Kick-off memo: Y-frame quadcopter drone for the teaching catalogue

Technical colleges want a drone that students can set up, open and repair in a lesson. We will offer a Y-frame quadcopter drone, with two arms in front and a single tail, so that its heading is plain from the ground. Expect 100 a year. Trained staff fly it in netted halls or outdoors in dry weather.

What it must do:
- Fly for 10 minutes without a camera, from 11.1 V to suit the colleges' chargers, hovering on about 110 W.
- Use the 8 x 4.5 inch propellers and 3 mm collet adapters that we stock. Each gives 6 N at 9,500 rpm. Keep the tips at least 40 mm apart. Total thrust must be at least twice the weight with the camera.
- Carry a 150 g action camera, 71 wide, 55 high and 34 mm deep, looking ahead. It hangs by two 3 mm fingers and an M5 thumb screw, with the pivot 11 mm above its case. When parked, it must clear the floor by 15 mm.
- Weigh no more than 1.0 kg with its battery, without camera or propellers.
- Fit a 400 x 400 x 180 mm storage compartment with the propellers off.
- Stand on a 15 degree slope. Survive a 100 mm fall on its feet with the camera, up to 25 degrees nose down.
- Bear a careless hand, 50 N, on any shelf or lid.
- Let a motor or its controller be changed without soldering.
- Stop its motors when the radio signal is lost.

Made and bought parts together should cost under €260 a set. We are a small light-fabrication workshop. There is no budget for moulds, and two part-time assemblers build everything with hand tools.

---

I start with weight. I budget 780 g with the battery, so 930 g with the camera, or 9.1 N. Four propellers at 6 N give 24 N, 2.6 times that. Even with another 50 g of propellers and adapters the ratio is about 2.5.

**Two propellers on one tail**

The Y shape leaves one real question: how a single tail carries two motors. Stacking them on one axis gives the shortest tail. But two propellers sharing one disc can need up to √2 times the power of two separate discs. The rear half of the 110 W would grow from 55 to 78 W, and the total to 133 W. Using 80% of a 24.4 Wh pack, that is 8.8 minutes even at the budgeted weight, too short. So the tail ends in a crossbar with a motor at each end.

An 8 inch propeller is 203 mm across. With the rear motors 256 mm apart the tips clear by 53 mm. The front motors stand 182.5 mm from the point where the arms meet, 316 mm apart. Over the motor pads the frame measures 358 x 352 mm, inside the compartment.

All four motors drive directly. At 6 N the ideal air power is about 53 W. Allowing two-thirds efficiency, that is 80 W at the shaft, or 0.08 N m at 9,500 rpm. A 2212 outrunner of 1,100 rpm/V gives 0.07 N m continuously and 0.115 N m at 14 A, so full throttle is for bursts. Its own ball bearings carry the shaft. Each 20 A controller covers the 14 A peak. A 2.2 Ah, 35C pack can give 77 A against 56 A for all four.

**Tubes between flat plates**

A moulded hub would be neat. But a €6,000 mould, spread over three years, adds €20 a set for one piece, and there is no mould budget anyway. Flat plates bolted above and below straight tubes need no moulds. Round tube would need shaped clamps; square tube gives plates, legs and controllers a flat seat.

The tube is 12 x 12 x 1 mm in 6063-T6, sawn and drilled. Flight loads don't set its size. At the boom's root bolt, 12 N on a 138 mm lever gives 1,650 N mm. The drilled section modulus is about 110 mm³, so the stress is 15 MPa. Landing is harsher: I estimate 80 N on one front foot in the specified fall. The right foot stands about 100 mm beyond the arm's outer root bolt, which makes 73 MPa. What sets 12 mm is the wiring. At each motor three phase connectors, 3.1 mm thick, lie stacked beside the tube, between the motor plates. With 0.4 mm between them they need 10.1 mm, just more than a 10 mm tube would give.

The plates are 2.5 mm polycarbonate, cut on a router. It is tough, and it insulates where leads pass into the distribution board. It also creeps under screw heads, so M3 bolts get only 0.15 N m above the drag of their locking insert. That clamps with about 250 N, or 14 MPa under a head. Two root bolts 19 mm apart, gripping on two faces with friction of 0.25, hold an arm with 2.4 N m against the motor's 0.115 N m, though not against the specified fall, as the list below shows. Under the motors, where the plate gets warm, a 1.5 mm aluminium backing plate lowers the pressure to 5 MPa. Liquid thread locker crazes polycarbonate, so machine screws have nylon patches or lock nuts.

Both front arms are the same piece, one of them rolled over. Each motor sits on an upper plate. The lower plate has a 26 mm opening through which a hex key reaches the motor screws.

**Pack, camera and feet**

The camera hangs from a clevis under a nose on the upper centre plate. The pivot is 87 mm above the floor and the case ends 66 mm below it, which leaves 21 mm. The tubes' axes therefore stand 105 mm up. The motor shafts end at 157 mm.

The pack could lie on top, but the flight controller and receiver need that place and their cover. I hang it on a tray, 45 mm below the lower centre plate. The pack is 24 mm thick and can be lifted over a 10 mm rear stop, then slid back and out to the side. A taller front stop and two straps hold it.

Tray and cover overhang their posts, so they are 4 mm thick. With 50 N at its tail end, the tray sees about 29 MPa at the rear posts. The cover sees about 17 MPa. Both are well below polycarbonate's yield, near 60 MPa. At 2.5 mm the tray would reach 75 MPa.

I would like the legs in the same plastic. Take a blade 10 mm wide, 2.5 mm thick and 100 mm long, with its foot free. In polycarbonate it buckles at about 8 N, a tenth of the landing load. In 6061-T6 it holds about 220 N. So the legs are laser-cut aluminium. The front legs' bolts pass a sleeve inside the arm and clamp metal only, so they can be tightened harder without crushing the tube. The rear pair straddles the boom and is tied together near the foot. The right front foot stands 19 mm further out than the left.

The camera mount, plug holder and battery stops are small pieces that flat sheet can't give. At 100 a year, printed PA12 suits them.

**Wiring, building and repair**

The battery plugs into an XT60 socket under the tray. This plug is the only isolator. A distribution board between the centre plates feeds four fused branches and a 5 V regulator. Each controller has an XT30 in its supply, three bullets to its motor and a small latched signal plug. Rear leads hang in clips under the boom; none runs inside a tube. The receiver has a failsafe.

The distribution board goes onto the lower centre plate first and its pigtails are soldered. The tail is bolted up separately. Tail and arms then lie in a flat jig while the upper plate goes on. Motors, legs, controllers, flight controller and cover follow, then the tray with its fittings, and last the battery.

**Against the memo**

The model that follows still lacks the larger pack, the main fuse and the firmer arm roots asked for below. All three hold up its release.

- Flight time: missed by about two minutes. 19.5 Wh at 110 W is 10.6 minutes, but only at the budgeted 780 g. At the 890 g given under mass, plus 50 g of propellers, hover takes about 146 W, and I expect about 8 minutes without the camera and 6.4 with it. The pack must grow to at least 3 Ah, and its bay with it: 26.6 Wh at 160 W is 10 minutes at the full 1.0 kg. That leaves nothing for the propellers' 50 g, so the hover power has to be measured before the pack is fixed. At the present width and height it would be about 143 mm long, but nothing over about 113 mm slides out between the tray's rear posts and the rear legs. So the pack's shape, the tray's height and the way out have to be worked out together. Will the colleges accept 160 W instead of 110 W?
- Thrust: to be tested with the motors. With camera and propellers it is about 2.5 times the weight on the budget, 2.2 times at 890 g and 2.0 times at 1.0 kg.
- Tip clearance: met, 53 mm at the closest pair.
- Camera: it fits and clears the floor by 21 mm; met. The tray limits its downward tilt to 7 degrees unless it is turned round.
- Mass: met without these changes, to be weighed with them. The budget is 780 g; I estimate that the finished pieces add up to nearer 890 g. Weight is the first thing to watch, since flight time depends on it. The larger pack adds about 64 g, which leaves 46 g for its larger bay, the fuse and the firmer arm roots.
- Storage: met, 358 x 352 x 157 mm.
- Slope: met on my estimate of the balance point. It lies about 50 mm inside the nearest line between feet and below the 113 mm deck, so tipping starts beyond 23 degrees. The narrow rear foot is the limit.
- Fall: to be tested. A front leg should yield at about 40 N sideways, against an estimated 30 N. That margin is thin, and the added weight will narrow it. On the right foot, about 110 mm from the middle of the root bolts, the same 30 N turns the arm with 3.3 N m. Their grip is 2.4 N m, so the arm slips by the play in its holes. The root needs bolts further apart, or fitted pins, before the test.
- Hand load: to be tested. Tray and cover see 29 MPa at most under a centred load, but the tray's rear posts then pull with about 50 N each on the 2.5 mm lower centre plate. A longer tray for the larger pack would see more, so the test must be made with that tray.
- Repair: met for motors and controllers, since we sell the spares with their plugs already fitted. The distribution board still needs a soldering iron and an opened frame. Whether students can finish a change within a lesson has to be timed.
- Loss of signal: the motors are set to stop; to be tested.
- Cost: not costed; all parts must be priced against the €260 before release. Flat parts without moulds, one tube section, a common front arm and bought drives serve it.

I see some weak spots. The balance point lies about 8 mm ahead of the rotors' centre, and 22 mm with the camera, so the front motors work harder. The pack has no protection board, and the main leads ahead of the branch fuses are unguarded; the regulator's alarm only warns of deep discharge. The plus lead must have a 60 A fuse close to the cells, just above the 56 A peak. A bolted fuse of that rating is about 60 mm long with its terminals, and the lead's longest straight run is 35 mm, so its place has to be worked out with the larger bay. The propellers have no guards, so the netting and trained staff matter. The instructions must keep the propellers off during work at the bench. The flight controller must be set to keep the motors off until the pilot arms them, and to refuse that on a pack below 12 V, or 4.0 V a cell; the model doesn't include these settings yet. The flight controller's rubber mounts take only 0.04 N m above screw drag, and their brass inserts must be held in pliers.

design.py (build123d, millimetres) builds the pieces and their assembly, and ends with product, the parts list, where each made piece names the folder of its shop programs. Its other words: bodies: what moves as one, the first standing still; joins: how the copies of a body hold; joints: a tree, each at 0 in the pose drawn; cables: drawn only; order: each copy with the way it comes from, and how far; show: about six seconds of the product at work; in_place: wound, tied or threaded where it sits; yearly: how many are made in a year; spec: the ratings, loads, sizes and flows of such a product; drives: what moves each axis; tools: tool points with their payload; balances: it walks, flies, swims or balances. Part 1 of 2:

FILE: design.py
"""Y-frame quadcopter with a T tail: square tubes bolted between routed plates, four bought outrunners.

 For flight the pilot fits 8 x 4.5 inch propellers on 3 mm collet
adapters: their tips clear each other by 53 mm, and each lifts about 6 N at 9,500 rpm. It hovers at about 5,700 rpm.
x is to the right, y forward, z up; the origin lies on the floor, under the point where the arms meet."""
import math

from build123d import *


# Tightening: the driver measures the drag of each nylon insert or patch while running down (0.12 to 0.43 N m in M3, ISO 2320)
# and adds 0.15 N m after the head seats. That clamps with 250 N: 14 MPa under a head on polycarbonate, and a grip of 2.4 N m
# on an arm against the motor's 0.115. The front legs' bolts are sleeved, clamp metal only, and get 0.6 N m above the drag
# The dampers' M2 screws get only 0.04 N m above the drag, with the brass insert held in pliers so that the rubber isn't twisted
PATCH = " with nylon locking patch DIN 267-28"  # on screws without a lock nut, since liquid locker crazes polycarbonate

# Stock and fasteners
TUBE, TUBE_WALL, TUBE_CORNER = 12, 1, 1.2
PLATE = 2.5
SHELF = 4  # the cover and the tray, which overhang their posts and bear a hand's 50 N there
OUTER_CORNER, INNER_CORNER = 0.5, 2  # corners of the routed plates
M2, M3 = 2, 3
M2_HOLE, M3_HOLE = 2.2, 3.2
M3_SINK = 6.8  # countersink for an ISO 10642 head
M2_RECESS = (4.5, 1.7)  # counterbore for an ISO 7045 head
TAPPING_D, TAPPING_PILOT = 2.9, 2.3
NUT_FLANGE = (7, 0.8)
BOLT_PITCH = 19
END_MARGIN = 4.8  # from the last bolt to the end of a plate or tube
SPACER_D = 5
STANDOFF_AF, STANDOFF_THREAD = 5.5, 8
TAPE = 0.5

# Heights
AXIS_Z = 105
TRAY_STANDOFF, COVER_STANDOFF = 45, 25  # the battery lifts over its rear stop, under the leads and the tips of the bolts
TUBE_TOP, TUBE_BOTTOM = AXIS_Z + TUBE / 2, AXIS_Z - TUBE / 2
DECK, KEEL = TUBE_TOP + PLATE, TUBE_BOTTOM - PLATE  # outer faces of the upper and the lower plates
TRAY_TOP = KEEL - TRAY_STANDOFF
TRAY_Z = TRAY_TOP - SHELF
COVER_Z = DECK + COVER_STANDOFF

# Plan of the frame
ARM_ANGLE = 30
ARM_REACH = 182.5
TAIL_Y, TAIL_HALF = -219, 128
MOTOR_GAP = 15  # from a motor's axis to the end of its tube
ROOT_BOLTS = (40.2 - BOLT_PITCH, 40.2)  # along an arm
ARM_START, ARM_END = ROOT_BOLTS[0] - END_MARGIN, ARM_REACH - MOTOR_GAP
BOOM_BOLTS = (-62.4, -62.4 - BOLT_PITCH)
T_PITCH = 14.2
T_BOLTS = [(0, 2 * T_PITCH), (0, T_PITCH), (0, 0), (-T_PITCH, 0), (T_PITCH, 0)]
BOOM_FRONT, BOOM_REAR = BOOM_BOLTS[0] + END_MARGIN, TAIL_Y + T_PITCH - END_MARGIN

# Motor plates; +x points away from the tube
PAD_R, PAD_BLEND = 21, 19
PAD_BOLTS = [(-BOLT_PITCH, 0), (-2 * BOLT_PITCH, 0)]
RIM_BOLT_R, RIM_BOLT_ANGLE = 17.7, 60
TONGUE = 2 * BOLT_PITCH + END_MARGIN
MOTOR_SCREWS = [(9.5, 0), (0, 8), (-9.5, 0), (0, -8)]  # the 16 x 19 mm M3 pattern of 22 mm outrunners
VENT_R, VENT_D = 9, 6.5  # ways for air and phase leads
CLIP_HOLE = 8
KEY_OPENING = 26  # in the lower plate, for the motor screws
BACKING_T, BACKING_W, BACKING_HOLE = 1.5, 7.6, 6  # spreads the motor screws' load to 5 MPa on the warm plate

# Centre plates, tray and cover: the right half of each outline, from the front
COVER_POSTS = [(0, 21.6), (-24, -17), (24, -17)]
REAR_POSTS = [(-21.7, -51.4), (21.7, -51.4)]  # of the tray; its front posts hang on the arms' inner bolts
NOSE = (19, 40.3, 26.2)  # half the width at its tip, the tip's y, half the width at its root
EAR = [(21.5, -41.6), (26.2, -47.5), (25.2, -53.5), (23, -57.3), (15.7, -58.4)]
TRAY_FRONT = 15.4  # behind the camera
TRAY_OUTLINE = [(22.5, TRAY_FRONT), (26.2, 9), (26.2, -56), (18, -61), (18, -103.5), (13.3, -111.8)]
TRAY_WINDOW, TRAY_WINDOW_Y = (18, 42), -19
COVER_OUTLINE = [(7.3, 26.3), (10, 21.7), (21.3, 21.7), (28.4, 9.7), (28.4, -21.3), (20.3, -25.8), (20.3, -55.5),
                 (15.3, -63.8), (8.3, -63.8), (6, -59.7)]
DECK_HOLES, DECK_HOLE_D = [(0, -21.8), (0, -43.6)], 2.8
LEAD_WINDOW, LEAD_WINDOW_AT = (5.5, 19), (23.5, -1)  # in the deck, under each side of the flight controller
MAIN_HOLE, BRANCH_HOLE = 4.2, 5.5  # in the keel, under the heavy pads of the distribution board; the branches come in on a bend
SIGNAL_HOLE, SIGNAL_HOLE_AT = 6.5, (11.5, -50)  # in the keel; the plug of a rear signal lead passes it
RISER_X, RISER_Y, RISER_NOTCH = -20.8, (-6, -1), 13  # the main leads pass beside the battery, in an open notch of the tray

# Legs: corners as (distance from the toe's end, height, radius)
# They are aluminium in the grey of the plates, since a plastic blade this thin buckles under 20 N
# A front leg buckles at 290 N and yields at 40 N across; a fall of 100 mm with the camera, 25 degrees nose down, asks 80 and 30
LEG_TOP, LEG_BOTTOM = TUBE_TOP - 0.3, TUBE_BOTTOM + 0.3
FRONT_LEG = [(-0.5, 0, 2.5), (6, 0, 2.5), (33, AXIS_Z - 27, 30), (50, LEG_BOTTOM, 12), (79, LEG_BOTTOM, 1), (79, AXIS_Z + 4.5, 1), (51, TUBE_TOP, 2),
             (43.5, TUBE_TOP, 2), (23, AXIS_Z + 5.2, 3), (13, AXIS_Z - 40, 30)]
LEG_TOES = (124.2, 124.2 + BOLT_PITCH)  # along the left and the right arm
ARM_LEG_BOLTS = (76, 76 + BOLT_PITCH)  # along either arm
SLEEVE_HOLE = 5.1  # a spacer passes the arm's rear wall, so that a leg's bolt doesn't crush the tube
REAR_LEG = [(7, 0, 3), (15, 0, 3), (19, AXIS_Z - 4, 8), (102, AXIS_Z - 4, 1), (102, AXIS_Z + 4, 1), (59.5, AXIS_Z + 4, 2), (52, AXIS_Z + 2, 2),
            (48.5, AXIS_Z + 4, 2), (22, AXIS_Z + 4, 2), (18, LEG_TOP, 2), (0, LEG_TOP, 3), (0, LEG_BOTTOM, 10), (3, AXIS_Z - 30, 30)]
REAR_LEG_BOLTS = [(11, AXIS_Z), (11, 12), (84, AXIS_Z)]
REAR_LEG_Y = TAIL_Y + 2 * T_PITCH + END_MARGIN + 0.2

BELL_D, RING_BORE, RING_SEAT = 28, 25.8, 26.2
BASE_D, BASE_H, BASE_CHAMFER = 27, 5, 1
SHOULDER_D, POST_D, SHAFT_PLAY = 11.4, 10, 0.06
STATOR_Z, STATOR_D, STATOR_H = 8.2, 22, 12
STATOR_TOP = STATOR_Z + STATOR_H
TEETH, TOOTH_W, YOKE_R, SHOE_R, SLOT_MOUTH = 12, 1.3, 6.1, 10.2, 1.5
COIL_R, COIL_W, COIL_HEAD = (6.3, 9.9), 3.1, 1.7
AIR_GAP = 0.3
RING_Z, CAP_Z, RING_TOP, CAP_TOP, HUB_TOP = 6.5, 22.5, 24.5, 26.5, 31.5
CAP_CONE_R = (12.7, 11.6)
HUB_D, THRUST_D, THRUST_H = 7.8, 4.2, 0.6
SPOKES, WINDOW_R, WINDOW_CORNER = 6, 10.4, 1.1
WINDOW_ROOT = [(6.2, 1.3), (5, 0.3), (5.6, -1)]  # the round inner end of a window
WINDOW_LEAD, WINDOW_TRAIL = [(9.5, 1.4), (14, -0.9)], [(8.5, -3.5), (11.8, -7.7)]
ADAPTER_R, ADAPTER_ANGLE = 6, 90  # three M2 holes on the 12 mm circle of a bolt-on propeller adapter
SHAFT_D, SHAFT_ENDS, SHAFT_CHAMFER = 3, (-2.3, 43.5), 0.3  # 3 mm collet adapter
LEAD_IN = 0.3
CLIP_D, CLIP_T, END_PLAY = 6, 1, 0.1
BELL_ANGLES = (0, 0, 90, -90)

# Speed controller: x from its supply end, y toward the red leads
ESC_L, ESC_W, ESC_T, ESC_CORNER, SLEEVE = 39, 18.4, 6.5, 1.6, 0.3
NECK_L, NECK_W, NECK_T, NECK_RAMP, NECK_CORNER = 6.7, 13.5, 3.2, 1.6, 1.5  # the sleeve is pinched to a seam along each edge
NECK_Y = (ESC_W - NECK_W) / 2
CAPACITOR_D, CAPACITOR_L, CAPACITOR_OUT = 5.8, 10.5, 2.3
ESC_PHASE_Y = (7.6, 2.5, -2.6)
ESC_RED_Y, ESC_BLACK_Y, ESC_SIGNAL_Y = 7.6, -7.7, -5.8
FRONT_ESC_AT, REAR_ESC_AT = 63.3, 39.3
ESC_SHIFT = (ESC_W - TUBE) / 2
ESC_RISE = TUBE / 2 + TAPE + ESC_T / 2
ESC_TAPE = (34, 9)

# Boards
BOARD = 1.6
FC_CORNER = [(19, 18.6), (19, 14.3), (26.2, 10.9)]
FC_RELIEF_R = 4.7  # round the front post: 1.5 of room to sway at any turn of its hexagon
FC_HOLE, BOBBIN_D, BOBBIN_H = 16.3, 4.4, 10
FC_HOLES = [(sx * FC_HOLE, sy * FC_HOLE) for sx in (-1, 1) for sy in (-1, 1)]
FC_Z = DECK + BOBBIN_H
# JST GH side-entry sockets under the board's side edges, mouths outward; each kind of lead has its own number of pins
SOCKET_X, SOCKET_PITCH, CONTACT_PITCH = 21, 8.5, 1.25
SOCKET, SOCKET_PLUG = (4.05, 4.5, 4.25), (3.1, 2.5, 4.15)  # depth, width beyond the outer pins, height
SOCKETS = {name: (side, row * SOCKET_PITCH, pins) for name, side, row, pins in (
    ("front left", -1, 1, 2), ("front right", 1, 1, 2), ("rear right", 1, -1, 2), ("rear left", -1, -1, 2), ("receiver", -1, 0, 3), ("supply", 1, 0, 4))}
USB_X, BUTTON_X, LAMP_X = 9, -7, -11.5  # micro-USB set-up port, side-push boot button and status lamp under the front edge
PDB, PDB_CORNER, PDB_HOLE_PITCH, PDB_WINDOW = 36, 2, 30.5, 10  # the 30.5 mm pattern of flight stacks
PDB_Y, PDB_ANGLE, PDB_SPACER = -23.5, 45, 2
PDB_Z = TUBE_BOTTOM + PDB_SPACER
PDB_HOLES = [(sx * PDB_HOLE_PITCH / 2, sy * PDB_HOLE_PITCH / 2) for sx in (-1, 1) for sy in (-1, 1)]
PDB_ESC_PAD = (14.5, 3.5)  # plus; minus is its mirror image, and the pair is repeated on each edge
PDB_BATTERY_PADS = [(2.2, 8.2), (8.2, 2.2)]  # plus, minus
PDB_MAIN_HOLE, PDB_BRANCH_HOLE = 2.8, 1.6
PDB_REGULATOR_PADS = [(9.3, -7), (7, -9.3)]  # plus, minus
PDB_SENSE_PAD = (5.4, -5.4)

# Receiver, regulator, battery
RECEIVER, RECEIVER_Y = (34, 19, 10), -32.7
PIN_FIELD, PIN_FIELD_X, PIN_PITCH, PIN, PIN_ROWS = (8, 18, 5), -12.2, 2.54, 0.64, (3, 7)
LABEL_STRIP, LABEL_STRIP_X, ROW_MARK = (3, 0.4), -6.3, (1.4, 0.3)
RECEIVER_BEVEL = 2
AERIAL_BOSS, AERIAL_D, AERIAL_L = (2.6, 2), 1.2, 14.5
RECEIVER_PLUG_H = 14
REGULATOR, REGULATOR_Y, REGULATOR_CORNER = (22, 30, 9), -101.7, 2.2
REGULATOR_LEAD_X, REGULATOR_LEAD_PITCH = 2.2, 1.7
REGULATOR_TAPE, RECEIVER_TAPE = (9, 26), (28, 14)
BATTERY, BATTERY_Y, BATTERY_END_R, BATTERY_EDGE_R = (32, 105, 24), -45.5, 3.6, 1.8
BATTERY_LEAD_Y, BATTERY_LEAD_X = -94.2, -20.8
BATTERY_PAD = (27, 96, 1.5)
BATTERY_Z = TRAY_TOP + BATTERY_PAD[2]
STRAP_Y, STRAP_W, STRAP_T = (-19, -51.5), 12, 0.8  # before and behind the pack's centre of mass
STRAP_SLOT, STRAP_SLOT_X = (3.6, 15), 15.6
FRONT_STOP, REAR_STOP, STOP_PAD = (29, 7.4, 22), (20, 7.4, 10), (26, 18, 1)
STOP_SCREW_X, STOP_THREAD = 6, 11
STOP_Y = [BATTERY_Y + way * (BATTERY[1] / 2 + STOP_PAD[2] + FRONT_STOP[1] / 2) for way in (1, -1)]

# Keyed plugs: width, length and height of the male housing, pitch, pin, bevel, wall, depth of entry, length of the female's grip
XT60, XT30 = (15.6, 16, 8.1, 7.2, 3.5, 2.4, 0.8, 8, 8), (10.2, 11, 5.2, 5, 2, 1.5, 0.5, 5.5, 8)

# Panel-mount XT60, pulled against the wall of its holder under the tray
XT60_FRONT, XT60_DROP = -28, 9
XT60_FLANGE, XT60_FLANGE_AT, XT60_BOLT_X = (34, 16, 2.5), 6.5, 12.5
HOLDER_WALL, HOLDER_W, HOLDER_EAR_W = 3, 36, 8.8
HOLDER_BOLT_X, HOLDER_BOLT_Y = 22, 4.5  # the screws stand clear of the battery's sides
HOLDER_Y, XT60_Z = XT60_FRONT - XT60_FLANGE_AT - XT60_FLANGE[2], TRAY_Z - XT60_DROP

# An XT30 in each controller's supply, its socket bonded under the keel or the boom with epoxy, and a bullet in each phase lead
FRONT_PLUG_AT = (35, 12)  # along the arm, and behind it
REAR_PLUG_X, REAR_PLUG_Y = 2.9, (-131, -159)
BULLET_D, BULLET_L, BULLET_X, BULLET_GAP = 3.1, 16, -30, 0.4
LEAD_CLIP, LEAD_CLIP_WALL, LEAD_CLIP_Y = (11.4, 8, 11.2), 0.8, (-103, -173)

# Camera mount under the nose: a saddle with two ears and a three-prong clevis
MOUNT_Y, MOUNT_W, MOUNT_EAR_T, MOUNT_BOLT_X, MOUNT_ENDS = 34, 12, 3.5, 15.8, (-21.6, 23.3)
SADDLE_R, SADDLE_WALL = 8.7, 3
# A camera of 71 x 55 x 34 hangs 21 above the floor, looking ahead; it tilts from 7 degrees down to straight up, or, turned round, straight down
PRONG_AT = (3.7, -24)
PRONG_T, PRONG_SLOT, PRONG_R, PRONG_HOLE = 3, 3.2, 7.5, 5.2
PRONG_PITCH = PRONG_T + PRONG_SLOT
NUT_BOSS_D, NUT_BOSS_L, NUT_PLAY = 12.4, 3, 0.2
M5, M5_NUT_AF, M5_NUT_T = 5, 8, 2.5

# Silicone wire of 14, 18 and 20 AWG, and thin-wall wire of 26 AWG, the thickest that JST GH contacts take
MAIN_WIRE, BRANCH_WIRE, PHASE_WIRE, THIN_WIRE = 3.5, 2.3, 2, 1
SIGNAL_WIRE = 1  # a flat pair of 28 AWG
BEND = 3.3  # a lead's bend radius, in diameters

BELOW, ABOVE = (Align.CENTER, Align.CENTER, Align.MAX), (Align.CENTER, Align.CENTER, Align.MIN)
FLIP = Rot(180, 0, 0)


def turned(point, angle):
    """A point of the plan, turned about the origin."""
    c, s = math.cos(math.radians(angle)), math.sin(math.radians(angle))
    return point[0] * c - point[1] * s, point[0] * s + point[1] * c


def on_pdb(point):
    """Where a point of the distribution board lies in the plan."""
    x, y = turned(point, PDB_ANGLE)
    return x, y + PDB_Y


ARM_ANGLES = (180 - ARM_ANGLE, ARM_ANGLE)
RIM_BOLTS = [turned((RIM_BOLT_R, 0), way * RIM_BOLT_ANGLE) for way in (1, -1)]
VENTS = [turned((VENT_R, 0), 45 + 90 * k) for k in range(4)]
ADAPTER_HOLES = [turned((ADAPTER_R, 0), ADAPTER_ANGLE + 120 * k) for k in range(3)]
FRONT_POSTS = [turned((ROOT_BOLTS[0], 0), a) for a in ARM_ANGLES]
TRAY_POSTS = FRONT_POSTS + REAR_POSTS
CENTRE_BOLTS = [turned((ROOT_BOLTS[1], 0), a) for a in ARM_ANGLES] + [(0, y) for y in BOOM_BOLTS]
CENTRE_OUTLINE = [turned((ROOT_BOLTS[1] + END_MARGIN, way * TUBE / 2), ARM_ANGLE) for way in (1, -1)] + [(TUBE / 2, BOOM_BOLTS[1] - END_MARGIN)]
T_OUTLINE = [(TUBE / 2, 2 * T_PITCH + END_MARGIN), (T_PITCH + END_MARGIN, TUBE / 2), (T_PITCH + END_MARGIN, -TUBE / 2)]
PDB_SCREWS = [on_pdb(p) for p in PDB_HOLES]
ESC_PADS = [{pole: on_pdb(turned((PDB_ESC_PAD[0], pole * PDB_ESC_PAD[1]), a)) for pole in (1, -1)} for a in (90, 0, 270, 180)]  # pole 1 is plus
BATTERY_PADS = [on_pdb(p) for p in PDB_BATTERY_PADS]
ARM_BOLTS = [*ROOT_BOLTS, *(ARM_REACH + x for x, _ in PAD_BOLTS)]
BOOM_UPRIGHT_BOLTS = [*BOOM_BOLTS, *(TAIL_Y + y for _, y in T_BOLTS[:2])]
BOOM_CROSS_BOLTS = [REAR_LEG_Y + s for s, z in REAR_LEG_BOLTS if z == AXIS_Z]
CROSSBAR_HALF = TAIL_HALF - MOTOR_GAP
CROSSBAR_BOLTS = [x for x, _ in T_BOLTS[2:]] + [side * (TAIL_HALF + x) for side in (-1, 1) for x, _ in PAD_BOLTS]
MOUNT_BOLTS = [(side * MOUNT_BOLT_X, MOUNT_Y) for side in (-1, 1)]
HOLDER_BOLTS = [(side * HOLDER_BOLT_X, HOLDER_Y + HOLDER_BOLT_Y) for side in (-1, 1)]
STOP_SCREWS = [(side * STOP_SCREW_X, y) for y in STOP_Y for side in (-1, 1)]


# Sketches that several pieces share

def rounded_outline(corners):
    """A closed outline through corners (x, y, radius)."""
    with BuildSketch() as sketch:
        Polygon(*[c[:2] for c in corners], align=None)
        for x, y, radius in corners:
            fillet(sketch.vertices().sort_by_distance((x, y, 0))[0], radius)
    return sketch.sketch


def symmetric_outline(half):
    """A plate's outline from its right half, with the corners rounded for the router."""
    points = [(-x, y) for x, y in half] + half[::-1]
    corners = []
    for a, b, c in zip(points[-1:] + points[:-1], points, points[1:] + points[:1]):
        outer = (b[0] - a[0]) * (c[1] - b[1]) > (b[1] - a[1]) * (c[0] - b[0])
        corners.append((*b, OUTER_CORNER if outer else INNER_CORNER))
    return rounded_outline(corners)


def motor_pad():
    with BuildSketch() as sketch:
        Circle(PAD_R)
        Rectangle(TONGUE, TUBE, align=(Align.MAX, Align.CENTER))
        fillet(sketch.vertices().group_by(Axis.X)[1], PAD_BLEND)
        fillet(sketch.vertices().group_by(Axis.X)[0], OUTER_CORNER)
        with Locations(*PAD_BOLTS, *RIM_BOLTS):
            Circle(M3_HOLE / 2, mode=Mode.SUBTRACT)
    return sketch.sketch


def tube_section(plane):
    with BuildSketch(plane) as sketch:
        RectangleRounded(TUBE, TUBE, TUBE_CORNER)
        RectangleRounded(TUBE - 2 * TUBE_WALL, TUBE - 2 * TUBE_WALL, TUBE_CORNER - TUBE_WALL, mode=Mode.SUBTRACT)
    return sketch.sketch


def half_section(*points):
    """Half the section of a round piece, as (radius, height)."""
    with BuildSketch(Plane.XZ) as sketch:
        Polygon(*points, align=None)
    return sketch.sketch


def cap_window(through):
    """One swept window of the bell cap: right through inside the rim, or the channel that runs on over it."""
    with BuildSketch() as sketch:
        with BuildLine():
            ThreePointArc(*WINDOW_ROOT)
            ThreePointArc(WINDOW_ROOT[2], *WINDOW_TRAIL)
            Line(WINDOW_TRAIL[1], WINDOW_LEAD[1])
            ThreePointArc(WINDOW_ROOT[0], *WINDOW_LEAD)
        make_face()
        if through:
            Circle(WINDOW_R, mode=Mode.INTERSECT)
            rim = [v for v in sketch.vertices() if math.hypot(v.X, v.Y) > WINDOW_R - 0.01]
            fillet([min(rim, key=lambda v: v.Y), max(rim, key=lambda v: v.Y)], WINDOW_CORNER)
    return sketch.sketch


def xt_section(kind, plane, grow=0.0):
    """The keyed section of an XT housing."""
    width, _, height, _, _, bevel, *_ = kind
    with BuildSketch(plane) as sketch:
        Rectangle(width + 2 * grow, height + 2 * grow)
        chamfer(sketch.vertices().group_by(Axis.X)[-1], bevel + 0.5 * grow)
    return sketch.sketch


# Tubes

def make_front_arm():
    """As the right arm; the left one is the same piece, rolled over."""
    with BuildPart() as part:
        extrude(tube_section(Plane.YZ.offset(ARM_START)), ARM_END - ARM_START, dir=(1, 0, 0))
        with Locations(*[(u, 0) for u in ARM_BOLTS]):
            Hole(M3_HOLE / 2)
        with Locations(Plane.XZ), Locations(*[(u, 0) for u in ARM_LEG_BOLTS]):
            Hole(M3_HOLE / 2)
            Cylinder(SLEEVE_HOLE / 2, TUBE, align=ABOVE, mode=Mode.SUBTRACT)
    return part.part


def make_tail_boom():
    """Along x, which is the aircraft's y."""
    with BuildPart() as part:
        extrude(tube_section(Plane.YZ.offset(BOOM_REAR)), BOOM_FRONT - BOOM_REAR, dir=(1, 0, 0))
        with Locations(*[(u, 0) for u in BOOM_UPRIGHT_BOLTS]):
            Hole(M3_HOLE / 2)
        with Locations(Plane.XZ), Locations(*[(u, 0) for u in BOOM_CROSS_BOLTS]):
            Hole(M3_HOLE / 2)
    return part.part


def make_crossbar():
    with BuildPart() as part:
        extrude(tube_section(Plane.YZ), CROSSBAR_HALF, both=True)
        with Locations(*[(u, 0) for u in CROSSBAR_BOLTS]):
            Hole(M3_HOLE / 2)
    return part.part


# Plates

def make_upper_centre_plate():
    with BuildPart() as part:
        extrude(symmetric_outline([NOSE[:2], (NOSE[2], CENTRE_OUTLINE[0][1]), *CENTRE_OUTLINE]), PLATE, dir=(0, 0, 1))
        with Locations(*CENTRE_BOLTS, *FRONT_POSTS, *COVER_POSTS, *MOUNT_BOLTS):
            Hole(M3_HOLE / 2)
        with Locations(*DECK_HOLES):
            Hole(DECK_HOLE_D / 2)
        with Locations(*[Pos(x, y) * FLIP for x, y in FC_HOLES]):
            CounterBoreHole(M2_HOLE / 2, M2_RECESS[0] / 2, M2_RECESS[1])
        with BuildSketch(), Locations(*[(side * LEAD_WINDOW_AT[0], LEAD_WINDOW_AT[1]) for side in (-1, 1)]):
            RectangleRounded(*LEAD_WINDOW, INNER_CORNER)
        extrude(amount=PLATE, mode=Mode.SUBTRACT)
    return part.part


def make_lower_centre_plate():
    with BuildPart() as part:
        extrude(symmetric_outline(CENTRE_OUTLINE[:2] + EAR + CENTRE_OUTLINE[2:]), PLATE, dir=(0, 0, 1))
        with Locations(*CENTRE_BOLTS, *TRAY_POSTS, *COVER_POSTS, *PDB_SCREWS):
            Hole(M3_HOLE / 2)
        with Locations(*BATTERY_PADS):
            Hole(MAIN_HOLE / 2)
        with Locations(*[pad for pair in ESC_PADS for pad in pair.values()]):
            Hole(BRANCH_HOLE / 2)
        with Locations(*[(side * SIGNAL_HOLE_AT[0], SIGNAL_HOLE_AT[1]) for side in (-1, 1)]):
            Hole(SIGNAL_HOLE / 2)
    return part.part


def make_t_plate():
    with BuildPart() as part:
        extrude(symmetric_outline(T_OUTLINE), PLATE, dir=(0, 0, 1))
        with Locations(*T_BOLTS):
            Hole(M3_HOLE / 2)
    return part.part


def make_upper_motor_plate():
    with BuildPart() as part:
        extrude(motor_pad(), PLATE)
        Hole(CLIP_HOLE / 2)
        with Locations(*MOTOR_SCREWS):
            Hole(M3_HOLE / 2)
        with Locations(*VENTS):
            Hole(VENT_D / 2)
    return part.part


def make_lower_motor_plate():
    with BuildPart() as part:
        extrude(motor_pad(), PLATE)
        Hole(KEY_OPENING / 2)
    return part.part


def make_backing_plate():
    """A cross under the upper motor plate, between its vents."""
    with BuildPart() as part:
        with BuildSketch():
            SlotCenterToCenter(2 * MOTOR_SCREWS[0][0], BACKING_W)
            SlotCenterToCenter(2 * MOTOR_SCREWS[1][1], BACKING_W, rotation=90)
            with Locations(*VENTS):
                Circle(VENT_D / 2, mode=Mode.SUBTRACT)
        extrude(amount=BACKING_T)
        Hole(BACKING_HOLE / 2)
        with Locations(*MOTOR_SCREWS):
            Hole(M3_HOLE / 2)
    return part.part


def make_battery_tray():
    with BuildPart() as part:
        extrude(symmetric_outline(TRAY_OUTLINE), SHELF, dir=(0, 0, 1))
        with Locations(*TRAY_POSTS, *HOLDER_BOLTS, *STOP_SCREWS):
            Hole(M3_HOLE / 2)
        with BuildSketch():
            with Locations((RISER_X + MAIN_WIRE, sum(RISER_Y) / 2)):
                RectangleRounded(RISER_NOTCH, RISER_NOTCH, INNER_CORNER, align=(Align.MAX, Align.CENTER))
            with Locations((0, TRAY_WINDOW_Y)):
                RectangleRounded(*TRAY_WINDOW, 2 * INNER_CORNER)
            with Locations(*[(side * STRAP_SLOT_X, y) for side in (-1, 1) for y in STRAP_Y]):
                SlotOverall(STRAP_SLOT[1], STRAP_SLOT[0], rotation=90)
        extrude(amount=SHELF, mode=Mode.SUBTRACT)
    return part.part


def make_cover():
    with BuildPart() as part:
        extrude(symmetric_outline(COVER_OUTLINE), SHELF, dir=(0, 0, 1))
        with Locations(*COVER_POSTS):
            Hole(M3_HOLE / 2)
    return part.part


def front_leg(hand, toe):
    """Drawn flat with the toe at the origin, y up and the countersunk face on top; the left hand is the mirror image."""
    with BuildPart() as part:
        extrude(rounded_outline([(hand * s, z, radius) for s, z, radius in FRONT_LEG][::hand]), PLATE, dir=(0, 0, 1))
        with Locations(*[(hand * (toe - u), AXIS_Z, PLATE) for u in ARM_LEG_BOLTS]):
            CounterSinkHole(M3_HOLE / 2, M3_SINK / 2, counter_sink_angle=90)
    return part.part


def make_left_front_leg():
    return front_leg(-1, LEG_TOES[0])


def make_right_front_leg():
    return front_leg(1, LEG_TOES[1])


def make_rear_leg():
    with BuildPart() as part:
        extrude(rounded_outline(REAR_LEG), PLATE, dir=(0, 0, 1))
        with Locations(*REAR_LEG_BOLTS):
            Hole(M3_HOLE / 2)
    return part.part


def make_battery_pad():
    with BuildPart() as part:
        with BuildSketch():
            RectangleRounded(*BATTERY_PAD[:2], INNER_CORNER)
        extrude(amount=BATTERY_PAD[2])
    return part.part


# Spacers and printed pieces

def ring(outside, bore, height):
    with BuildPart() as part:
        Cylinder(outside / 2, height, align=ABOVE)
        Hole(bore / 2)
    return part.part


def make_tube_spacer():
    return ring(SPACER_D, M3_HOLE, TUBE)


def make_camera_mount():
    y, z = PRONG_AT
    outer = PRONG_PITCH + PRONG_T / 2
    with BuildPart() as part:
        with BuildSketch():
            with Locations((sum(MOUNT_ENDS) / 2, 0)):
                RectangleRounded(MOUNT_ENDS[1] - MOUNT_ENDS[0], MOUNT_W, MOUNT_W / 2 - 1)
        extrude(amount=-MOUNT_EAR_T)
        with BuildSketch(Plane.XZ):
            Circle(SADDLE_R + SADDLE_WALL)
            split(bisect_by=Plane.XZ, keep=Keep.TOP)
        extrude(amount=MOUNT_W / 2, both=True)
        with BuildSketch(*[Plane.YZ.offset(k * PRONG_PITCH) for k in (-1, 0, 1)]):
            Polygon((-MOUNT_W / 2, -MOUNT_EAR_T), (-MOUNT_W / 2, -SADDLE_R - SADDLE_WALL), (y - PRONG_R, z), (y + MOUNT_W / 2, z),
                    (MOUNT_W / 2, -SADDLE_R - SADDLE_WALL), (MOUNT_W / 2, -MOUNT_EAR_T), align=None)
            with Locations(PRONG_AT):
                Circle(PRONG_R)
        extrude(amount=PRONG_T / 2, both=True)
        with Locations(Plane.YZ.offset(outer)), Locations(PRONG_AT):
            Cylinder(NUT_BOSS_D / 2, NUT_BOSS_L, align=ABOVE)
            Hole(PRONG_HOLE / 2)
        with BuildSketch(Plane.YZ.offset(outer)), Locations(PRONG_AT):
            RegularPolygon((M5_NUT_AF + NUT_PLAY) / 2, 6, major_radius=False)
        extrude(amount=NUT_BOSS_L, mode=Mode.SUBTRACT)
        with Locations(Plane.XZ):
            Hole(SADDLE_R)
        with Locations((MOUNT_BOLT_X, 0)):
            Hole(M3_HOLE / 2 + 0.1)
        with BuildSketch(), Locations((MOUNT_ENDS[0], 0)):
            SlotCenterToCenter(2 * (-MOUNT_BOLT_X - MOUNT_ENDS[0]), M3_HOLE + 0.2)
        extrude(amount=-MOUNT_EAR_T, mode=Mode.SUBTRACT)
    return part.part


def make_plug_holder():
    """A wall that hangs from two ears. The socket's mouth passes it from the front, and its flange bears on y = 0."""
    reach, depth = HOLDER_BOLT_X + HOLDER_EAR_W / 2, XT60_DROP + XT60_FLANGE[1] / 2
    with BuildPart() as part:
        with BuildSketch(Plane.XZ):
            Polygon((-reach, 0), (-reach, -MOUNT_EAR_T), (-HOLDER_W / 2, -depth), (HOLDER_W / 2, -depth), (reach, -MOUNT_EAR_T), (reach, 0), align=None)
        extrude(amount=HOLDER_WALL)
        with BuildSketch(), Locations((-HOLDER_BOLT_X, HOLDER_BOLT_Y), (HOLDER_BOLT_X, HOLDER_BOLT_Y)):
            Circle(HOLDER_EAR_W / 2)
            Rectangle(HOLDER_EAR_W, HOLDER_BOLT_Y, align=(Align.CENTER, Align.MAX))
            Circle(M3_HOLE / 2 + 0.1, mode=Mode.SUBTRACT)
        extrude(amount=-MOUNT_EAR_T)
        wall = Plane.XZ.shift_origin((0, 0, -XT60_DROP))
        extrude(xt_section(XT60, wall, 0.3), HOLDER_WALL, dir=(0, -1, 0), mode=Mode.SUBTRACT)
        with Locations(wall), GridLocations(2 * XT60_BOLT_X, 1, 2, 1):
            Cylinder(M3_HOLE / 2 + 0.1, HOLDER_WALL, align=ABOVE, mode=Mode.SUBTRACT)
    return part.part


def battery_stop(size):
    """A block across an end of the battery's bay, screwed on from under the tray."""
    with BuildPart() as part:
        with BuildSketch():
            RectangleRounded(*size[:2], 1)
        extrude(amount=size[2])
        fillet(part.faces().sort_by(Axis.Z)[-1].edges(), 0.8)
        with Locations(FLIP), GridLocations(2 * STOP_SCREW_X, 1, 2, 1):
            CounterSinkHole(TAPPING_PILOT / 2, M3_HOLE / 2, STOP_THREAD, 90)
    return part.part


def make_front_stop():
    return battery_stop(FRONT_STOP)


def make_rear_stop():
    return battery_stop(REAR_STOP)


# Bought outrunner

def make_motor_base():
    bore = (SHAFT_D + SHAFT_PLAY) / 2
    with BuildPart() as part:
        revolve(half_section((bore, 0), (BASE_D / 2 - BASE_CHAMFER, 0), (BASE_D / 2, BASE_CHAMFER), (BASE_D / 2, BASE_H), (SHOULDER_D / 2, BASE_H),
                             (SHOULDER_D / 2, STATOR_Z), (POST_D / 2, STATOR_Z), (POST_D / 2, STATOR_TOP), (bore, STATOR_TOP)), Axis.Z)
        with Locations(*MOTOR_SCREWS):
            Hole(M3 / 2)
        with Locations(*VENTS):
            Hole(VENT_D / 2)
    return part.part


def make_bell_cap():
    bore, hub = SHAFT_D / 2, HUB_D / 2
    with BuildPart() as part:
        revolve(half_section((bore, STATOR_TOP), (THRUST_D / 2, STATOR_TOP), (THRUST_D / 2, STATOR_TOP + THRUST_H), (hub, STATOR_TOP + THRUST_H), (hub, CAP_Z),
                             (RING_SEAT / 2, CAP_Z), (RING_SEAT / 2, RING_TOP), (CAP_CONE_R[0], RING_TOP), (CAP_CONE_R[1], CAP_TOP), (hub, CAP_TOP),
                             (hub, HUB_TOP - LEAD_IN), (hub - LEAD_IN, HUB_TOP), (bore + 2 * LEAD_IN, HUB_TOP), (bore, HUB_TOP - 2 * LEAD_IN)), Axis.Z)
        for through, floor in ((True, CAP_Z), (False, RING_TOP)):
            window = cap_window(through)
            with BuildSketch(Plane.XY.offset(floor)), PolarLocations(0, SPOKES):
                add(window)
            extrude(amount=CAP_TOP - floor, mode=Mode.SUBTRACT)
        with Locations(*ADAPTER_HOLES):
            Hole(M2 / 2)
    return part.part


def make_flux_ring():
    bore, poles = RING_BORE / 2, STATOR_D / 2 + AIR_GAP
    with BuildPart() as part:
        revolve(half_section((bore, RING_Z), (BELL_D / 2, RING_Z), (BELL_D / 2, RING_TOP), (RING_SEAT / 2, RING_TOP), (RING_SEAT / 2, CAP_Z), (bore, CAP_Z),
                             (bore, STATOR_TOP), (poles, STATOR_TOP), (poles, STATOR_Z), (bore, STATOR_Z)), Axis.Z)
    return part.part


def make_motor_shaft():
    """With its clip."""
    with BuildPart() as part:
        with Locations((0, 0, SHAFT_ENDS[0])):
            Cylinder(SHAFT_D / 2, SHAFT_ENDS[1] - SHAFT_ENDS[0], align=ABOVE)
        chamfer(part.edges().filter_by(GeomType.CIRCLE), SHAFT_CHAMFER)
        with Locations((0, 0, -END_PLAY)):
            Cylinder(CLIP_D / 2, CLIP_T, align=BELOW)
    return part.part


def make_stator_core():
    with BuildPart() as part:
        with BuildSketch(Plane.XY.offset(STATOR_Z)):
            Circle(STATOR_D / 2)
            Circle(SHOE_R, mode=Mode.SUBTRACT)
            with PolarLocations(STATOR_D / 2, TEETH, 180 / TEETH):
                Rectangle(3, SLOT_MOUTH, mode=Mode.SUBTRACT)
            with PolarLocations((YOKE_R + SHOE_R) / 2, TEETH):
                Rectangle(SHOE_R - YOKE_R + 0.6, TOOTH_W)
            Circle(YOKE_R)
        extrude(amount=STATOR_H)
        Hole(POST_D / 2)
    return part.part


def make_stator_winding():
    """Twelve coils, and the ring of their end connections underneath."""
    planes = [Plane(origin=(*turned((COIL_R[0], 0), a), STATOR_Z + STATOR_H / 2), x_dir=(0, 0, 1), z_dir=(*turned((1, 0), a), 0))
              for a in range(0, 360, 360 // TEETH)]
    with BuildPart() as part:
        with BuildSketch(*planes):
            SlotOverall(STATOR_H + 2 * COIL_HEAD, COIL_W)
            Rectangle(STATOR_H, TOOTH_W, mode=Mode.SUBTRACT)
        extrude(amount=COIL_R[1] - COIL_R[0])
        with BuildSketch(Plane.XY.offset(STATOR_Z - COIL_HEAD - 0.2)):
            Circle(COIL_R[1] - 0.4)
            Circle(COIL_R[0] + 0.7, mode=Mode.SUBTRACT)
        extrude(amount=0.8)
    return part.part


# Boards

def make_flight_controller():
    with BuildPart() as part:
        extrude(symmetric_outline(FC_CORNER + [(x, -y) for x, y in FC_CORNER[::-1]]), BOARD, dir=(0, 0, 1))
        with Locations(*FC_HOLES):
            Hole(M2_HOLE / 2)
        with Locations(COVER_POSTS[0]):
            Hole(FC_RELIEF_R)
    return part.part


def make_distribution_board():
    with BuildPart() as part:
        with BuildSketch():
            RectangleRounded(PDB, PDB, PDB_CORNER)
            Circle(PDB_WINDOW / 2, mode=Mode.SUBTRACT)
            with Locations(*PDB_HOLES):
                Circle(M3_HOLE / 2, mode=Mode.SUBTRACT)
            with Locations(*PDB_BATTERY_PADS):
                Circle(PDB_MAIN_HOLE / 2, mode=Mode.SUBTRACT)
            with PolarLocations(PDB_ESC_PAD[0], 4), GridLocations(1, 2 * PDB_ESC_PAD[1], 1, 2):
                Circle(PDB_BRANCH_HOLE / 2, mode=Mode.SUBTRACT)
        extrude(amount=BOARD)
    return part.part


# Bought units

def esc_envelope(inset):
    """The outside of a speed controller's sleeve, or with an inset its inside."""
    with BuildPart() as part:
        with BuildSketch(Plane.YZ):
            RectangleRounded(ESC_W - 2 * inset, ESC_T - 2 * inset, ESC_CORNER - inset)
        extrude(amount=ESC_L - inset)
        with BuildSketch(Plane.YZ.offset(ESC_L - inset)), Locations((NECK_Y, 0)):
            RectangleRounded(NECK_W - 2 * inset, ESC_T - 2 * inset, ESC_CORNER - inset)
        with BuildSketch(Plane.YZ.offset(ESC_L + NECK_RAMP - inset)), Locations((NECK_Y, 0)):
            RectangleRounded(NECK_W - 2 * inset, NECK_T - 2 * inset, NECK_CORNER - inset)
        loft()
        extrude(part.faces().sort_by(Axis.X)[-1], NECK_L - NECK_RAMP + inset)
    return part.part


def make_controller_sleeve():
    with BuildPart() as part:
        add(esc_envelope(0))
        add(esc_envelope(SLEEVE), mode=Mode.SUBTRACT)
    return part.part


def make_speed_controller():
    """The board inside the sleeve: six transistors under a heat plate, the controller chip, and the capacitor at the supply end."""
    inside_w, inside_t = ESC_W - 2 * SLEEVE, ESC_T - 2 * SLEEVE
    with BuildPart() as part:
        with Locations((ESC_L / 2, 0)):
            Box(ESC_L - 2 * SLEEVE, inside_w, 1.2)
        with Locations((ESC_L + NECK_L / 2 - 0.5, NECK_Y)):
            Box(NECK_L + 1, NECK_W - 3 * SLEEVE, 1.2)
        with Locations((0.6 * ESC_L, 0, 0)):
            with GridLocations(8, 7, 3, 2):
                Box(6, 5, inside_t / 2 - 1, align=ABOVE)
            with Locations((0, 0, inside_t / 2)):
                Box(26, inside_w - 2 * ESC_CORNER, 1, align=BELOW)
            Box(9, 9, inside_t / 2, align=BELOW)
        with Locations((CAPACITOR_D / 2 - CAPACITOR_OUT, 0.5)):
            Cylinder(CAPACITOR_D / 2, CAPACITOR_L, rotation=(90, 0, 0))
    return part.part


def make_receiver():
    length, width, height = RECEIVER
    with BuildPart() as part:
        Box(*RECEIVER, align=ABOVE)
        chamfer(part.edges().filter_by(Axis.Y).group_by(Axis.X)[-1], RECEIVER_BEVEL)
        with Locations((PIN_FIELD_X, 0, height)):
            Box(*PIN_FIELD, align=BELOW, mode=Mode.SUBTRACT)
        with Locations((PIN_FIELD_X, 0, height - PIN_FIELD[2])), GridLocations(PIN_PITCH, PIN_PITCH, *PIN_ROWS):
            Box(PIN, PIN, PIN_FIELD[2] - 1, align=ABOVE)
        with Locations((LABEL_STRIP_X, 0, height)):
            Box(LABEL_STRIP[0], width, LABEL_STRIP[1], align=BELOW, mode=Mode.SUBTRACT)
        with Locations((LABEL_STRIP_X, 0, height - LABEL_STRIP[1])), GridLocations(1, PIN_PITCH, 1, PIN_ROWS[1]):
            Cylinder(ROW_MARK[0] / 2, ROW_MARK[1], align=ABOVE)
        with Locations(Plane.YZ.offset(length / 2)), Locations((0, height / 2)):
            Cylinder(AERIAL_BOSS[0] / 2, AERIAL_BOSS[1], align=ABOVE)
    return part.part


def make_aerial():
    with BuildPart() as part:
        with Locations(Plane.YZ.offset(RECEIVER[0] / 2 + AERIAL_BOSS[1])), Locations((0, RECEIVER[2] / 2)):
            Cylinder(AERIAL_D / 2, AERIAL_L, align=ABOVE)
    return part.part


def make_receiver_plug():
    with BuildPart() as part:
        Box(3 * PIN_PITCH, PIN_PITCH, RECEIVER_PLUG_H, align=ABOVE)
        with GridLocations(PIN_PITCH, PIN_PITCH, 3, 1):
            Box(PIN - 0.04, PIN - 0.04, PIN_FIELD[2], align=ABOVE, mode=Mode.SUBTRACT)
    return part.part


def signal_connector(pins):
    """A JST GH socket that hangs from the board, with its mouth at the origin and its latched plug toward +x."""
    row = (pins - 1) * CONTACT_PITCH
    with BuildPart() as part:
        Box(SOCKET[0], row + SOCKET[1], SOCKET[2], align=(Align.MAX, Align.CENTER, Align.MAX))
        with Locations((0, 0, -SOCKET[2])):
            Box(SOCKET_PLUG[0], row + SOCKET_PLUG[1], SOCKET_PLUG[2], align=(Align.MIN, Align.CENTER, Align.MIN))
    return part.part


def make_regulator():
    with BuildPart() as part:
        with BuildSketch():
            RectangleRounded(*REGULATOR[:2], REGULATOR_CORNER)
        extrude(amount=REGULATOR[2])
        fillet(part.faces().sort_by(Axis.Z)[-1].edges(), 1)
    return part.part


def make_battery():
    with BuildPart() as part:
        Box(*BATTERY, align=ABOVE)
        fillet(part.edges().filter_by(Axis.X), BATTERY_END_R)
        fillet([e for face in part.faces().filter_by(Axis.X) for e in face.edges()], BATTERY_EDGE_R)
    return part.part


def make_battery_strap():
    height = SHELF + BATTERY_PAD[2] + BATTERY[2]
    with BuildPart() as part:
        with BuildSketch(Plane.XZ), Locations((0, height / 2)):
            RectangleRounded(BATTERY[0] + 2 * STRAP_T, height + 2 * STRAP_T, 2 * STRAP_T)
            RectangleRounded(BATTERY[0], height, STRAP_T, mode=Mode.SUBTRACT)
        extrude(amount=STRAP_W / 2, both=True)
    return part.part


def xt_male(kind):
    """The shrouded half of an XT connector, from its wire end toward -y."""
    _, length, _, pitch, pin, _, wall, entry, _ = kind
    with BuildPart() as part:
        extrude(xt_section(kind, Plane.XZ), length, dir=(0, -1, 0))
        extrude(xt_section(kind, Plane.XZ.offset(length), -wall), entry, dir=(0, 1, 0), mode=Mode.SUBTRACT)
        with Locations(Plane.XZ.offset(length - entry)), GridLocations(pitch, 1, 2, 1):
            Cylinder(pin / 2, entry - 1, align=ABOVE)
    return part.part


def xt_female(kind):
    _, length, _, pitch, pin, _, wall, entry, grip = kind
    with BuildPart() as part:
        extrude(xt_section(kind, Plane.XZ.offset(length)), grip, dir=(0, -1, 0))
        extrude(xt_section(kind, Plane.XZ.offset(length), -wall - 0.1), entry - 0.2, dir=(0, 1, 0))
        with Locations(Plane.XZ.offset(length - entry)), GridLocations(pitch, 1, 2, 1):
            Cylinder(pin / 2, entry, align=ABOVE, mode=Mode.SUBTRACT)
    return part.part


def make_battery_socket():
    with BuildPart() as part:
        with BuildSketch(Plane.XZ.offset(XT60_FLANGE_AT)):
            RectangleRounded(*XT60_FLANGE[:2], 2 * INNER_CORNER)
            add(xt_section(XT60, Plane.XY), mode=Mode.SUBTRACT)
            with GridLocations(2 * XT60_BOLT_X, 1, 2, 1):
                Circle(M3_HOLE / 2, mode=Mode.SUBTRACT)
        extrude(amount=XT60_FLANGE[2])
        add(xt_male(XT60))
    return part.part


def make_bullet_connector():
    return ring(BULLET_D, PHASE_WIRE, BULLET_L)


def make_lead_clip():
    """Hangs from z = 0; the leads are pressed in through the slit."""
    width, length, height = LEAD_CLIP
    with BuildPart() as part:
        with BuildSketch(Plane.XZ), Locations((0, -height / 2)):
            RectangleRounded(width, height, 1)
            Rectangle(width - 2 * LEAD_CLIP_WALL, height - 2 * LEAD_CLIP_WALL, mode=Mode.SUBTRACT)
            Rectangle(LEAD_CLIP_WALL, height, align=(Align.CENTER, Align.MAX), mode=Mode.SUBTRACT)
        extrude(amount=length / 2, both=True)
    return part.part


def tape(size, thickness=TAPE):
    with BuildPart() as part:
        Box(*size, thickness, align=ABOVE)
    return part.part


# Standard parts

def hex_socket(across, top, depth):
    with BuildSketch(Plane.XY.offset(top - depth)) as sketch:
        RegularPolygon(across / 2, 6, major_radius=False)
    return sketch.sketch


def button_screw(length):
    """ISO 7380 M3."""
    with BuildPart() as part:
        with BuildSketch(Plane.XZ):
            with BuildLine():
                Polyline((1.2, 1.65), (0, 1.65), (0, -length), (M3 / 2, -length), (M3 / 2, 0), (2.85, 0), (2.85, 0.25))
                RadiusArc((2.85, 0.25), (1.2, 1.65), -3.4)
            make_face()
        revolve(axis=Axis.Z)
        extrude(hex_socket(2, 1.65, 1.1), 1.1, mode=Mode.SUBTRACT)
    return part.part


def make_flush_bolt():
    """ISO 10642 M3x20."""
    head, length = 1.12 * M3, 20
    with BuildPart() as part:
        revolve(half_section((0, 0), (0, -length), (M3 / 2, -length), (M3 / 2, M3 / 2 - head), (head, 0)), Axis.Z)
        extrude(hex_socket(2, 0, 1), 1, mode=Mode.SUBTRACT)
    return part.part


def make_damper_screw():
    """ISO 7045 M2x4."""
    with BuildPart() as part:
        Cylinder(M2, 1.6, align=ABOVE)
        fillet(part.edges().sort_by(Axis.Z)[-1], 0.9)
        Cylinder(M2 / 2, 4, align=BELOW)
        with Locations((0, 0, 1.6)), PolarLocations(0, 2, angular_range=180):
            Box(1.9, 0.45, 1, align=BELOW, mode=Mode.SUBTRACT)
    return part.part


def make_board_screw():
    """ISO 4762 M2x5."""
    with BuildPart() as part:
        Cylinder(1.9, M2, align=ABOVE)
        Cylinder(M2 / 2, 5, align=BELOW)
        extrude(hex_socket(1.5, M2, 1), 1, mode=Mode.SUBTRACT)
    return part.part


def make_stop_screw():
    """Thread-forming pan head screw 2.9 x 13."""
    with BuildPart() as part:
        revolve(half_section((0, -13), (0.3, -13), (TAPPING_D / 2, -10.7), (TAPPING_D / 2, 0), (2.75, 0), (2.75, 1.4), (1.8, 2.4), (0, 2.4)), Axis.Z)
        with Locations((0, 0, 2.4)), PolarLocations(0, 2, angular_range=180):
            Box(2.8, 0.6, 1.4, align=BELOW, mode=Mode.SUBTRACT)
    return part.part


def make_lock_nut():
    """ISO 10511 M3."""
    with BuildPart() as part:
        with BuildSketch():
            RegularPolygon(2.75, 6, major_radius=False)
        extrude(amount=2.4)
        Cylinder(2.6, 4, align=ABOVE)
        fillet(part.edges().sort_by(Axis.Z)[-1], 0.5)
        Hole(M3 / 2)
    return part.part


def make_flange_nut():
    """M3, with a nylon insert."""
    with BuildPart() as part:
        add(ring(NUT_FLANGE[0], M3, NUT_FLANGE[1]))
        with Locations((0, 0, 0.5)):
            add(make_lock_nut())
    return part.part


def plain_nut(d, across, height):
    with BuildPart() as part:
        with BuildSketch():
            RegularPolygon(across / 2, 6, major_radius=False)
        extrude(amount=height)
        Hole(d / 2)
    return part.part


def standoff(length):
    with BuildPart() as part:
        with BuildSketch():
            RegularPolygon(STANDOFF_AF / 2, 6, major_radius=False)
        extrude(amount=length)
        with Locations(Pos(0, 0, length), FLIP):
            Cylinder(M3 / 2, STANDOFF_THREAD, align=BELOW, mode=Mode.SUBTRACT)
    return part.part


def make_board_damper():
    with BuildPart() as part:
        Cylinder(BOBBIN_D / 2, BOBBIN_H, align=ABOVE)
        with Locations(Pos(0, 0, BOBBIN_H), FLIP):
            Cylinder(M2 / 2, 0.45 * BOBBIN_H, align=BELOW, mode=Mode.SUBTRACT)
    return part.part


# Places. Drives are counted front left, front right, rear right, rear left.

DRIVES = ("front left", "front right", "rear right", "rear left")
ARMS = [Rot(0, 0, a) for a in ARM_ANGLES]

PADS = [arm * Pos(ARM_REACH, 0) for arm in ARMS] + [Pos(0, TAIL_Y) * Rot(0, 0, a) * Pos(TAIL_HALF, 0) for a in (0, 180)]
MOTORS = [pad * Pos(0, 0, DECK) for pad in PADS]
BELLS = [Pos(motor.position) * Rot(0, 0, a) for motor, a in zip(MOTORS, BELL_ANGLES)]
LEAD_SIDES = (1, -1, 1, -1)  # the side of each pad on which the phase leads come in
TAIL = Pos(0, TAIL_Y)
THROUGH_BOLTS = ([Pos(p) for p in CENTRE_BOLTS] + [TAIL * Pos(p) for p in T_BOLTS] + [pad * Pos(p) for pad in PADS for p in PAD_BOLTS + RIM_BOLTS])
ESCS = [ARMS[0] * Pos(FRONT_ESC_AT, ESC_SHIFT, AXIS_Z + ESC_RISE), ARMS[1] * Pos(FRONT_ESC_AT, -ESC_SHIFT, AXIS_Z + ESC_RISE),
        *[Location(Plane((side * REAR_ESC_AT, TAIL_Y + ESC_RISE, AXIS_Z), (side, 0, 0), (0, -side, 0))) for side in (1, -1)]]
ESC_TAPES = ([arm * Pos(FRONT_ESC_AT + ESC_L / 2, 0, TUBE_TOP) for arm in ARMS]
             + [TAIL * Pos(side * (REAR_ESC_AT + ESC_L / 2), TUBE / 2, AXIS_Z) * Rot(-90, 0, 0) for side in (1, -1)])
FORWARD = (-1, 1)  # the side of the left and of the right arm that faces forward
FRONT_LEGS = [arm * Location(Plane((toe, way * TUBE / 2, 0), (-way, 0, 0), (0, way, 0))) for arm, toe, way in zip(ARMS, LEG_TOES, FORWARD)]
FRONT_LEG_SCREWS = [leg * Pos(way * (toe - u), AXIS_Z, PLATE) for leg, toe, way in zip(FRONT_LEGS, LEG_TOES, FORWARD) for u in ARM_LEG_BOLTS]
REAR_LEGS = [Location(Plane((x, REAR_LEG_Y, 0), (0, 1, 0), (1, 0, 0))) for x in (-TUBE / 2 - PLATE, TUBE / 2)]
CROSS_BOLTS = [REAR_LEGS[0] * Pos(p) * FLIP for p in REAR_LEG_BOLTS]
PDB_PLACE = Pos(0, PDB_Y, PDB_Z) * Rot(0, 0, PDB_ANGLE)
SOCKET_PLACES = [Pos(side * SOCKET_X, y, FC_Z) * Rot(0, 0, 90 - 90 * side) for side, y, _ in SOCKETS.values()]
RECEIVER_PLACE = Pos(0, RECEIVER_Y, DECK + TAPE)
RECEIVER_PLUG = RECEIVER_PLACE * Pos(PIN_FIELD_X, (PIN_ROWS[1] - 1) * PIN_PITCH / 2, RECEIVER[2] - PIN_FIELD[2])
PIVOT = (0, MOUNT_Y + PRONG_AT[0], TUBE_TOP + PRONG_AT[1])
XT60_PLACE = Pos(0, XT60_FRONT, XT60_Z)
SOCKET_BOLTS = [Pos(side * XT60_BOLT_X, HOLDER_Y - HOLDER_WALL, XT60_Z) * Rot(90, 0, 0) for side in (-1, 1)]
PLUG_SEATS = ([arm * Pos(FRONT_PLUG_AT[0], -way * FRONT_PLUG_AT[1], KEEL) * Rot(0, 0, -90) for arm, way in zip(ARMS, FORWARD)]
              + [Pos(side * REAR_PLUG_X, y, TUBE_BOTTOM) * Rot(0, 0, 180) for side, y in zip((1, -1), REAR_PLUG_Y)])
SUPPLY_PLUGS = [seat * Pos(0, 0, -XT30[2] / 2) for seat in PLUG_SEATS[:2]] + [seat * Pos(0, 0, -XT30[0] / 2) * Rot(0, 90, 0) for seat in PLUG_SEATS[2:]]
BESIDE = (TUBE + BULLET_D) / 2 + BULLET_GAP  # a phase lead that lies along a tube's side
PHASE_LEVELS = [TUBE_BOTTOM + k * (BULLET_D + BULLET_GAP) - BULLET_D / 2 for k in (3, 2, 1)]
BULLETS = [pad * Pos(BULLET_X, side * BESIDE, z) * Rot(0, 90, 0) for pad, side in zip(PADS, LEAD_SIDES) for z in PHASE_LEVELS]


# Harness
# The pigtails of the XT60 and the XT30s rise straight through the keel into the distribution board's plated holes
# The rear leads hang in clips under the boom, and no lead runs inside a tube

RED, YELLOW, BLACK, ORANGE = "#d81818 rubber", "#e6e020 rubber", "black rubber", "#b86a30 rubber"
ON_PDB = PDB_Z + BOARD
SOCKET_Z, PLUG_END = FC_Z - SOCKET[2] / 2, SOCKET_X + SOCKET_PLUG[0]
ESC_END = ESC_L + NECK_L
XT30_MATED, XT60_MATED = XT30[1] + XT30[-1], XT60[1] + XT60[-1]


def at(place, *points):
    return [(place * Pos(p)).position for p in points]


def lead(d, finish, *corners):
    """A cable through these corners, each of them rounded to the bend radius."""
    points = [Vector(c) for c in corners]
    runs = [b - a for a, b in zip(points, points[1:])]
    ways = [run.normalized() for run in runs]
    cuts = [0, *(BEND * d * math.tan(math.radians(a.get_angle(b)) / 2) for a, b in zip(ways, ways[1:])), 0]
    room = [min(1, (run.length - 0.1) / (a + b + 1e-9)) for run, a, b in zip(runs, cuts, cuts[1:])]
    through = [(points[0], ways[0])]
    for k, corner in enumerate(points[1:-1]):
        cut = cuts[k + 1] * min(room[k], room[k + 1])
        through += [(corner - ways[k] * cut, ways[k]), (corner + ways[k + 1] * cut, ways[k + 1])]
    through.append((points[-1], ways[-1]))
    return {"d": d, "finish": finish, "through": [["frame", [round(v, 2) for v in p], [round(v, 3) for v in way]] for p, way in through]}


def into_socket(name, y, z, pin=0):
    """The end of a thin lead: from y and z between the plates up through the deck's window, and inward to its plug."""
    side, row, _ = SOCKETS[name]
    row += pin * CONTACT_PITCH
    return [(side * (LEAD_WINDOW_AT[0] - 1), y, z), (side * (PLUG_END + 4.8), row, SOCKET_Z), (side * PLUG_END, row, SOCKET_Z)]


def into_motor(drive, layer):
    """The end of a phase lead: through its bullet between the motor plates, and up through a vent to the winding. Layer 0 is the top one."""
    side, (x, y) = LEAD_SIDES[drive], ((-6.9, 7.6), (-6, 4.2), (-4.6, 7.3))[layer]
    return at(PADS[drive], (x, side * BESIDE, PHASE_LEVELS[layer]), (x, side * y, DECK + STATOR_Z - COIL_HEAD - 0.2))


def front_leads(drive):
    """Corners are (along the arm, behind it, height)."""
    way, top, low = FORWARD[drive], AXIS_Z + ESC_RISE, KEEL - XT30[2] / 2
    on_arm = lambda *points: at(ARMS[drive], *[(u, -way * w, z) for u, w, z in points])
    behind = lambda y: ESC_SHIFT - way * y
    leads = []
    for layer, (y, colour) in enumerate(list(zip(ESC_PHASE_Y, (RED, YELLOW, BLACK)))[::way]):
        u, w = FRONT_ESC_AT + ESC_END, behind(y)
        leads.append(lead(PHASE_WIRE, colour, *on_arm((u, w, top), (u + 12 - 1.5 * layer, w, top), (u + 26 - 5 * layer, BESIDE + 0.4 * layer, top - 1 - layer),
                                                      (u + 35 - 4.5 * layer, BESIDE, PHASE_LEVELS[layer])), *into_motor(drive, layer)))
    for y, colour, pole in ((ESC_RED_Y, RED, 1), (ESC_BLACK_Y, BLACK, -1)):
        w, pin, pad = behind(y), FRONT_PLUG_AT[1] - way * pole * XT30[3] / 2, ESC_PADS[drive][pole]
        run = [(54.5, w, top), (48.5, pin, top), (46.5, pin, low)] if w < 0 else [(54, w, top), (47, pin, low)]
        leads.append(lead(BRANCH_WIRE, colour, *on_arm((FRONT_ESC_AT, w, top), *run, (FRONT_PLUG_AT[0], pin, low))))
        back = FRONT_PLUG_AT[0] - XT30_MATED
        leads.append(lead(BRANCH_WIRE, colour, *on_arm((back, pin, low), (back - 2, pin, low)), (*pad, low - 1.6), (*pad, PDB_Z)))
    w, level = behind(ESC_SIGNAL_Y), AXIS_Z + 1
    run = [(59.5, w, top), (56.5, 7, top), (54.5, 7, level)] if w < 0 else [(58, w, top), (54, 7, level)]
    return leads + [lead(SIGNAL_WIRE, ORANGE, *on_arm((FRONT_ESC_AT, w, top), *run, (33, 7, level)), *into_socket(DRIVES[drive], 3, level))]
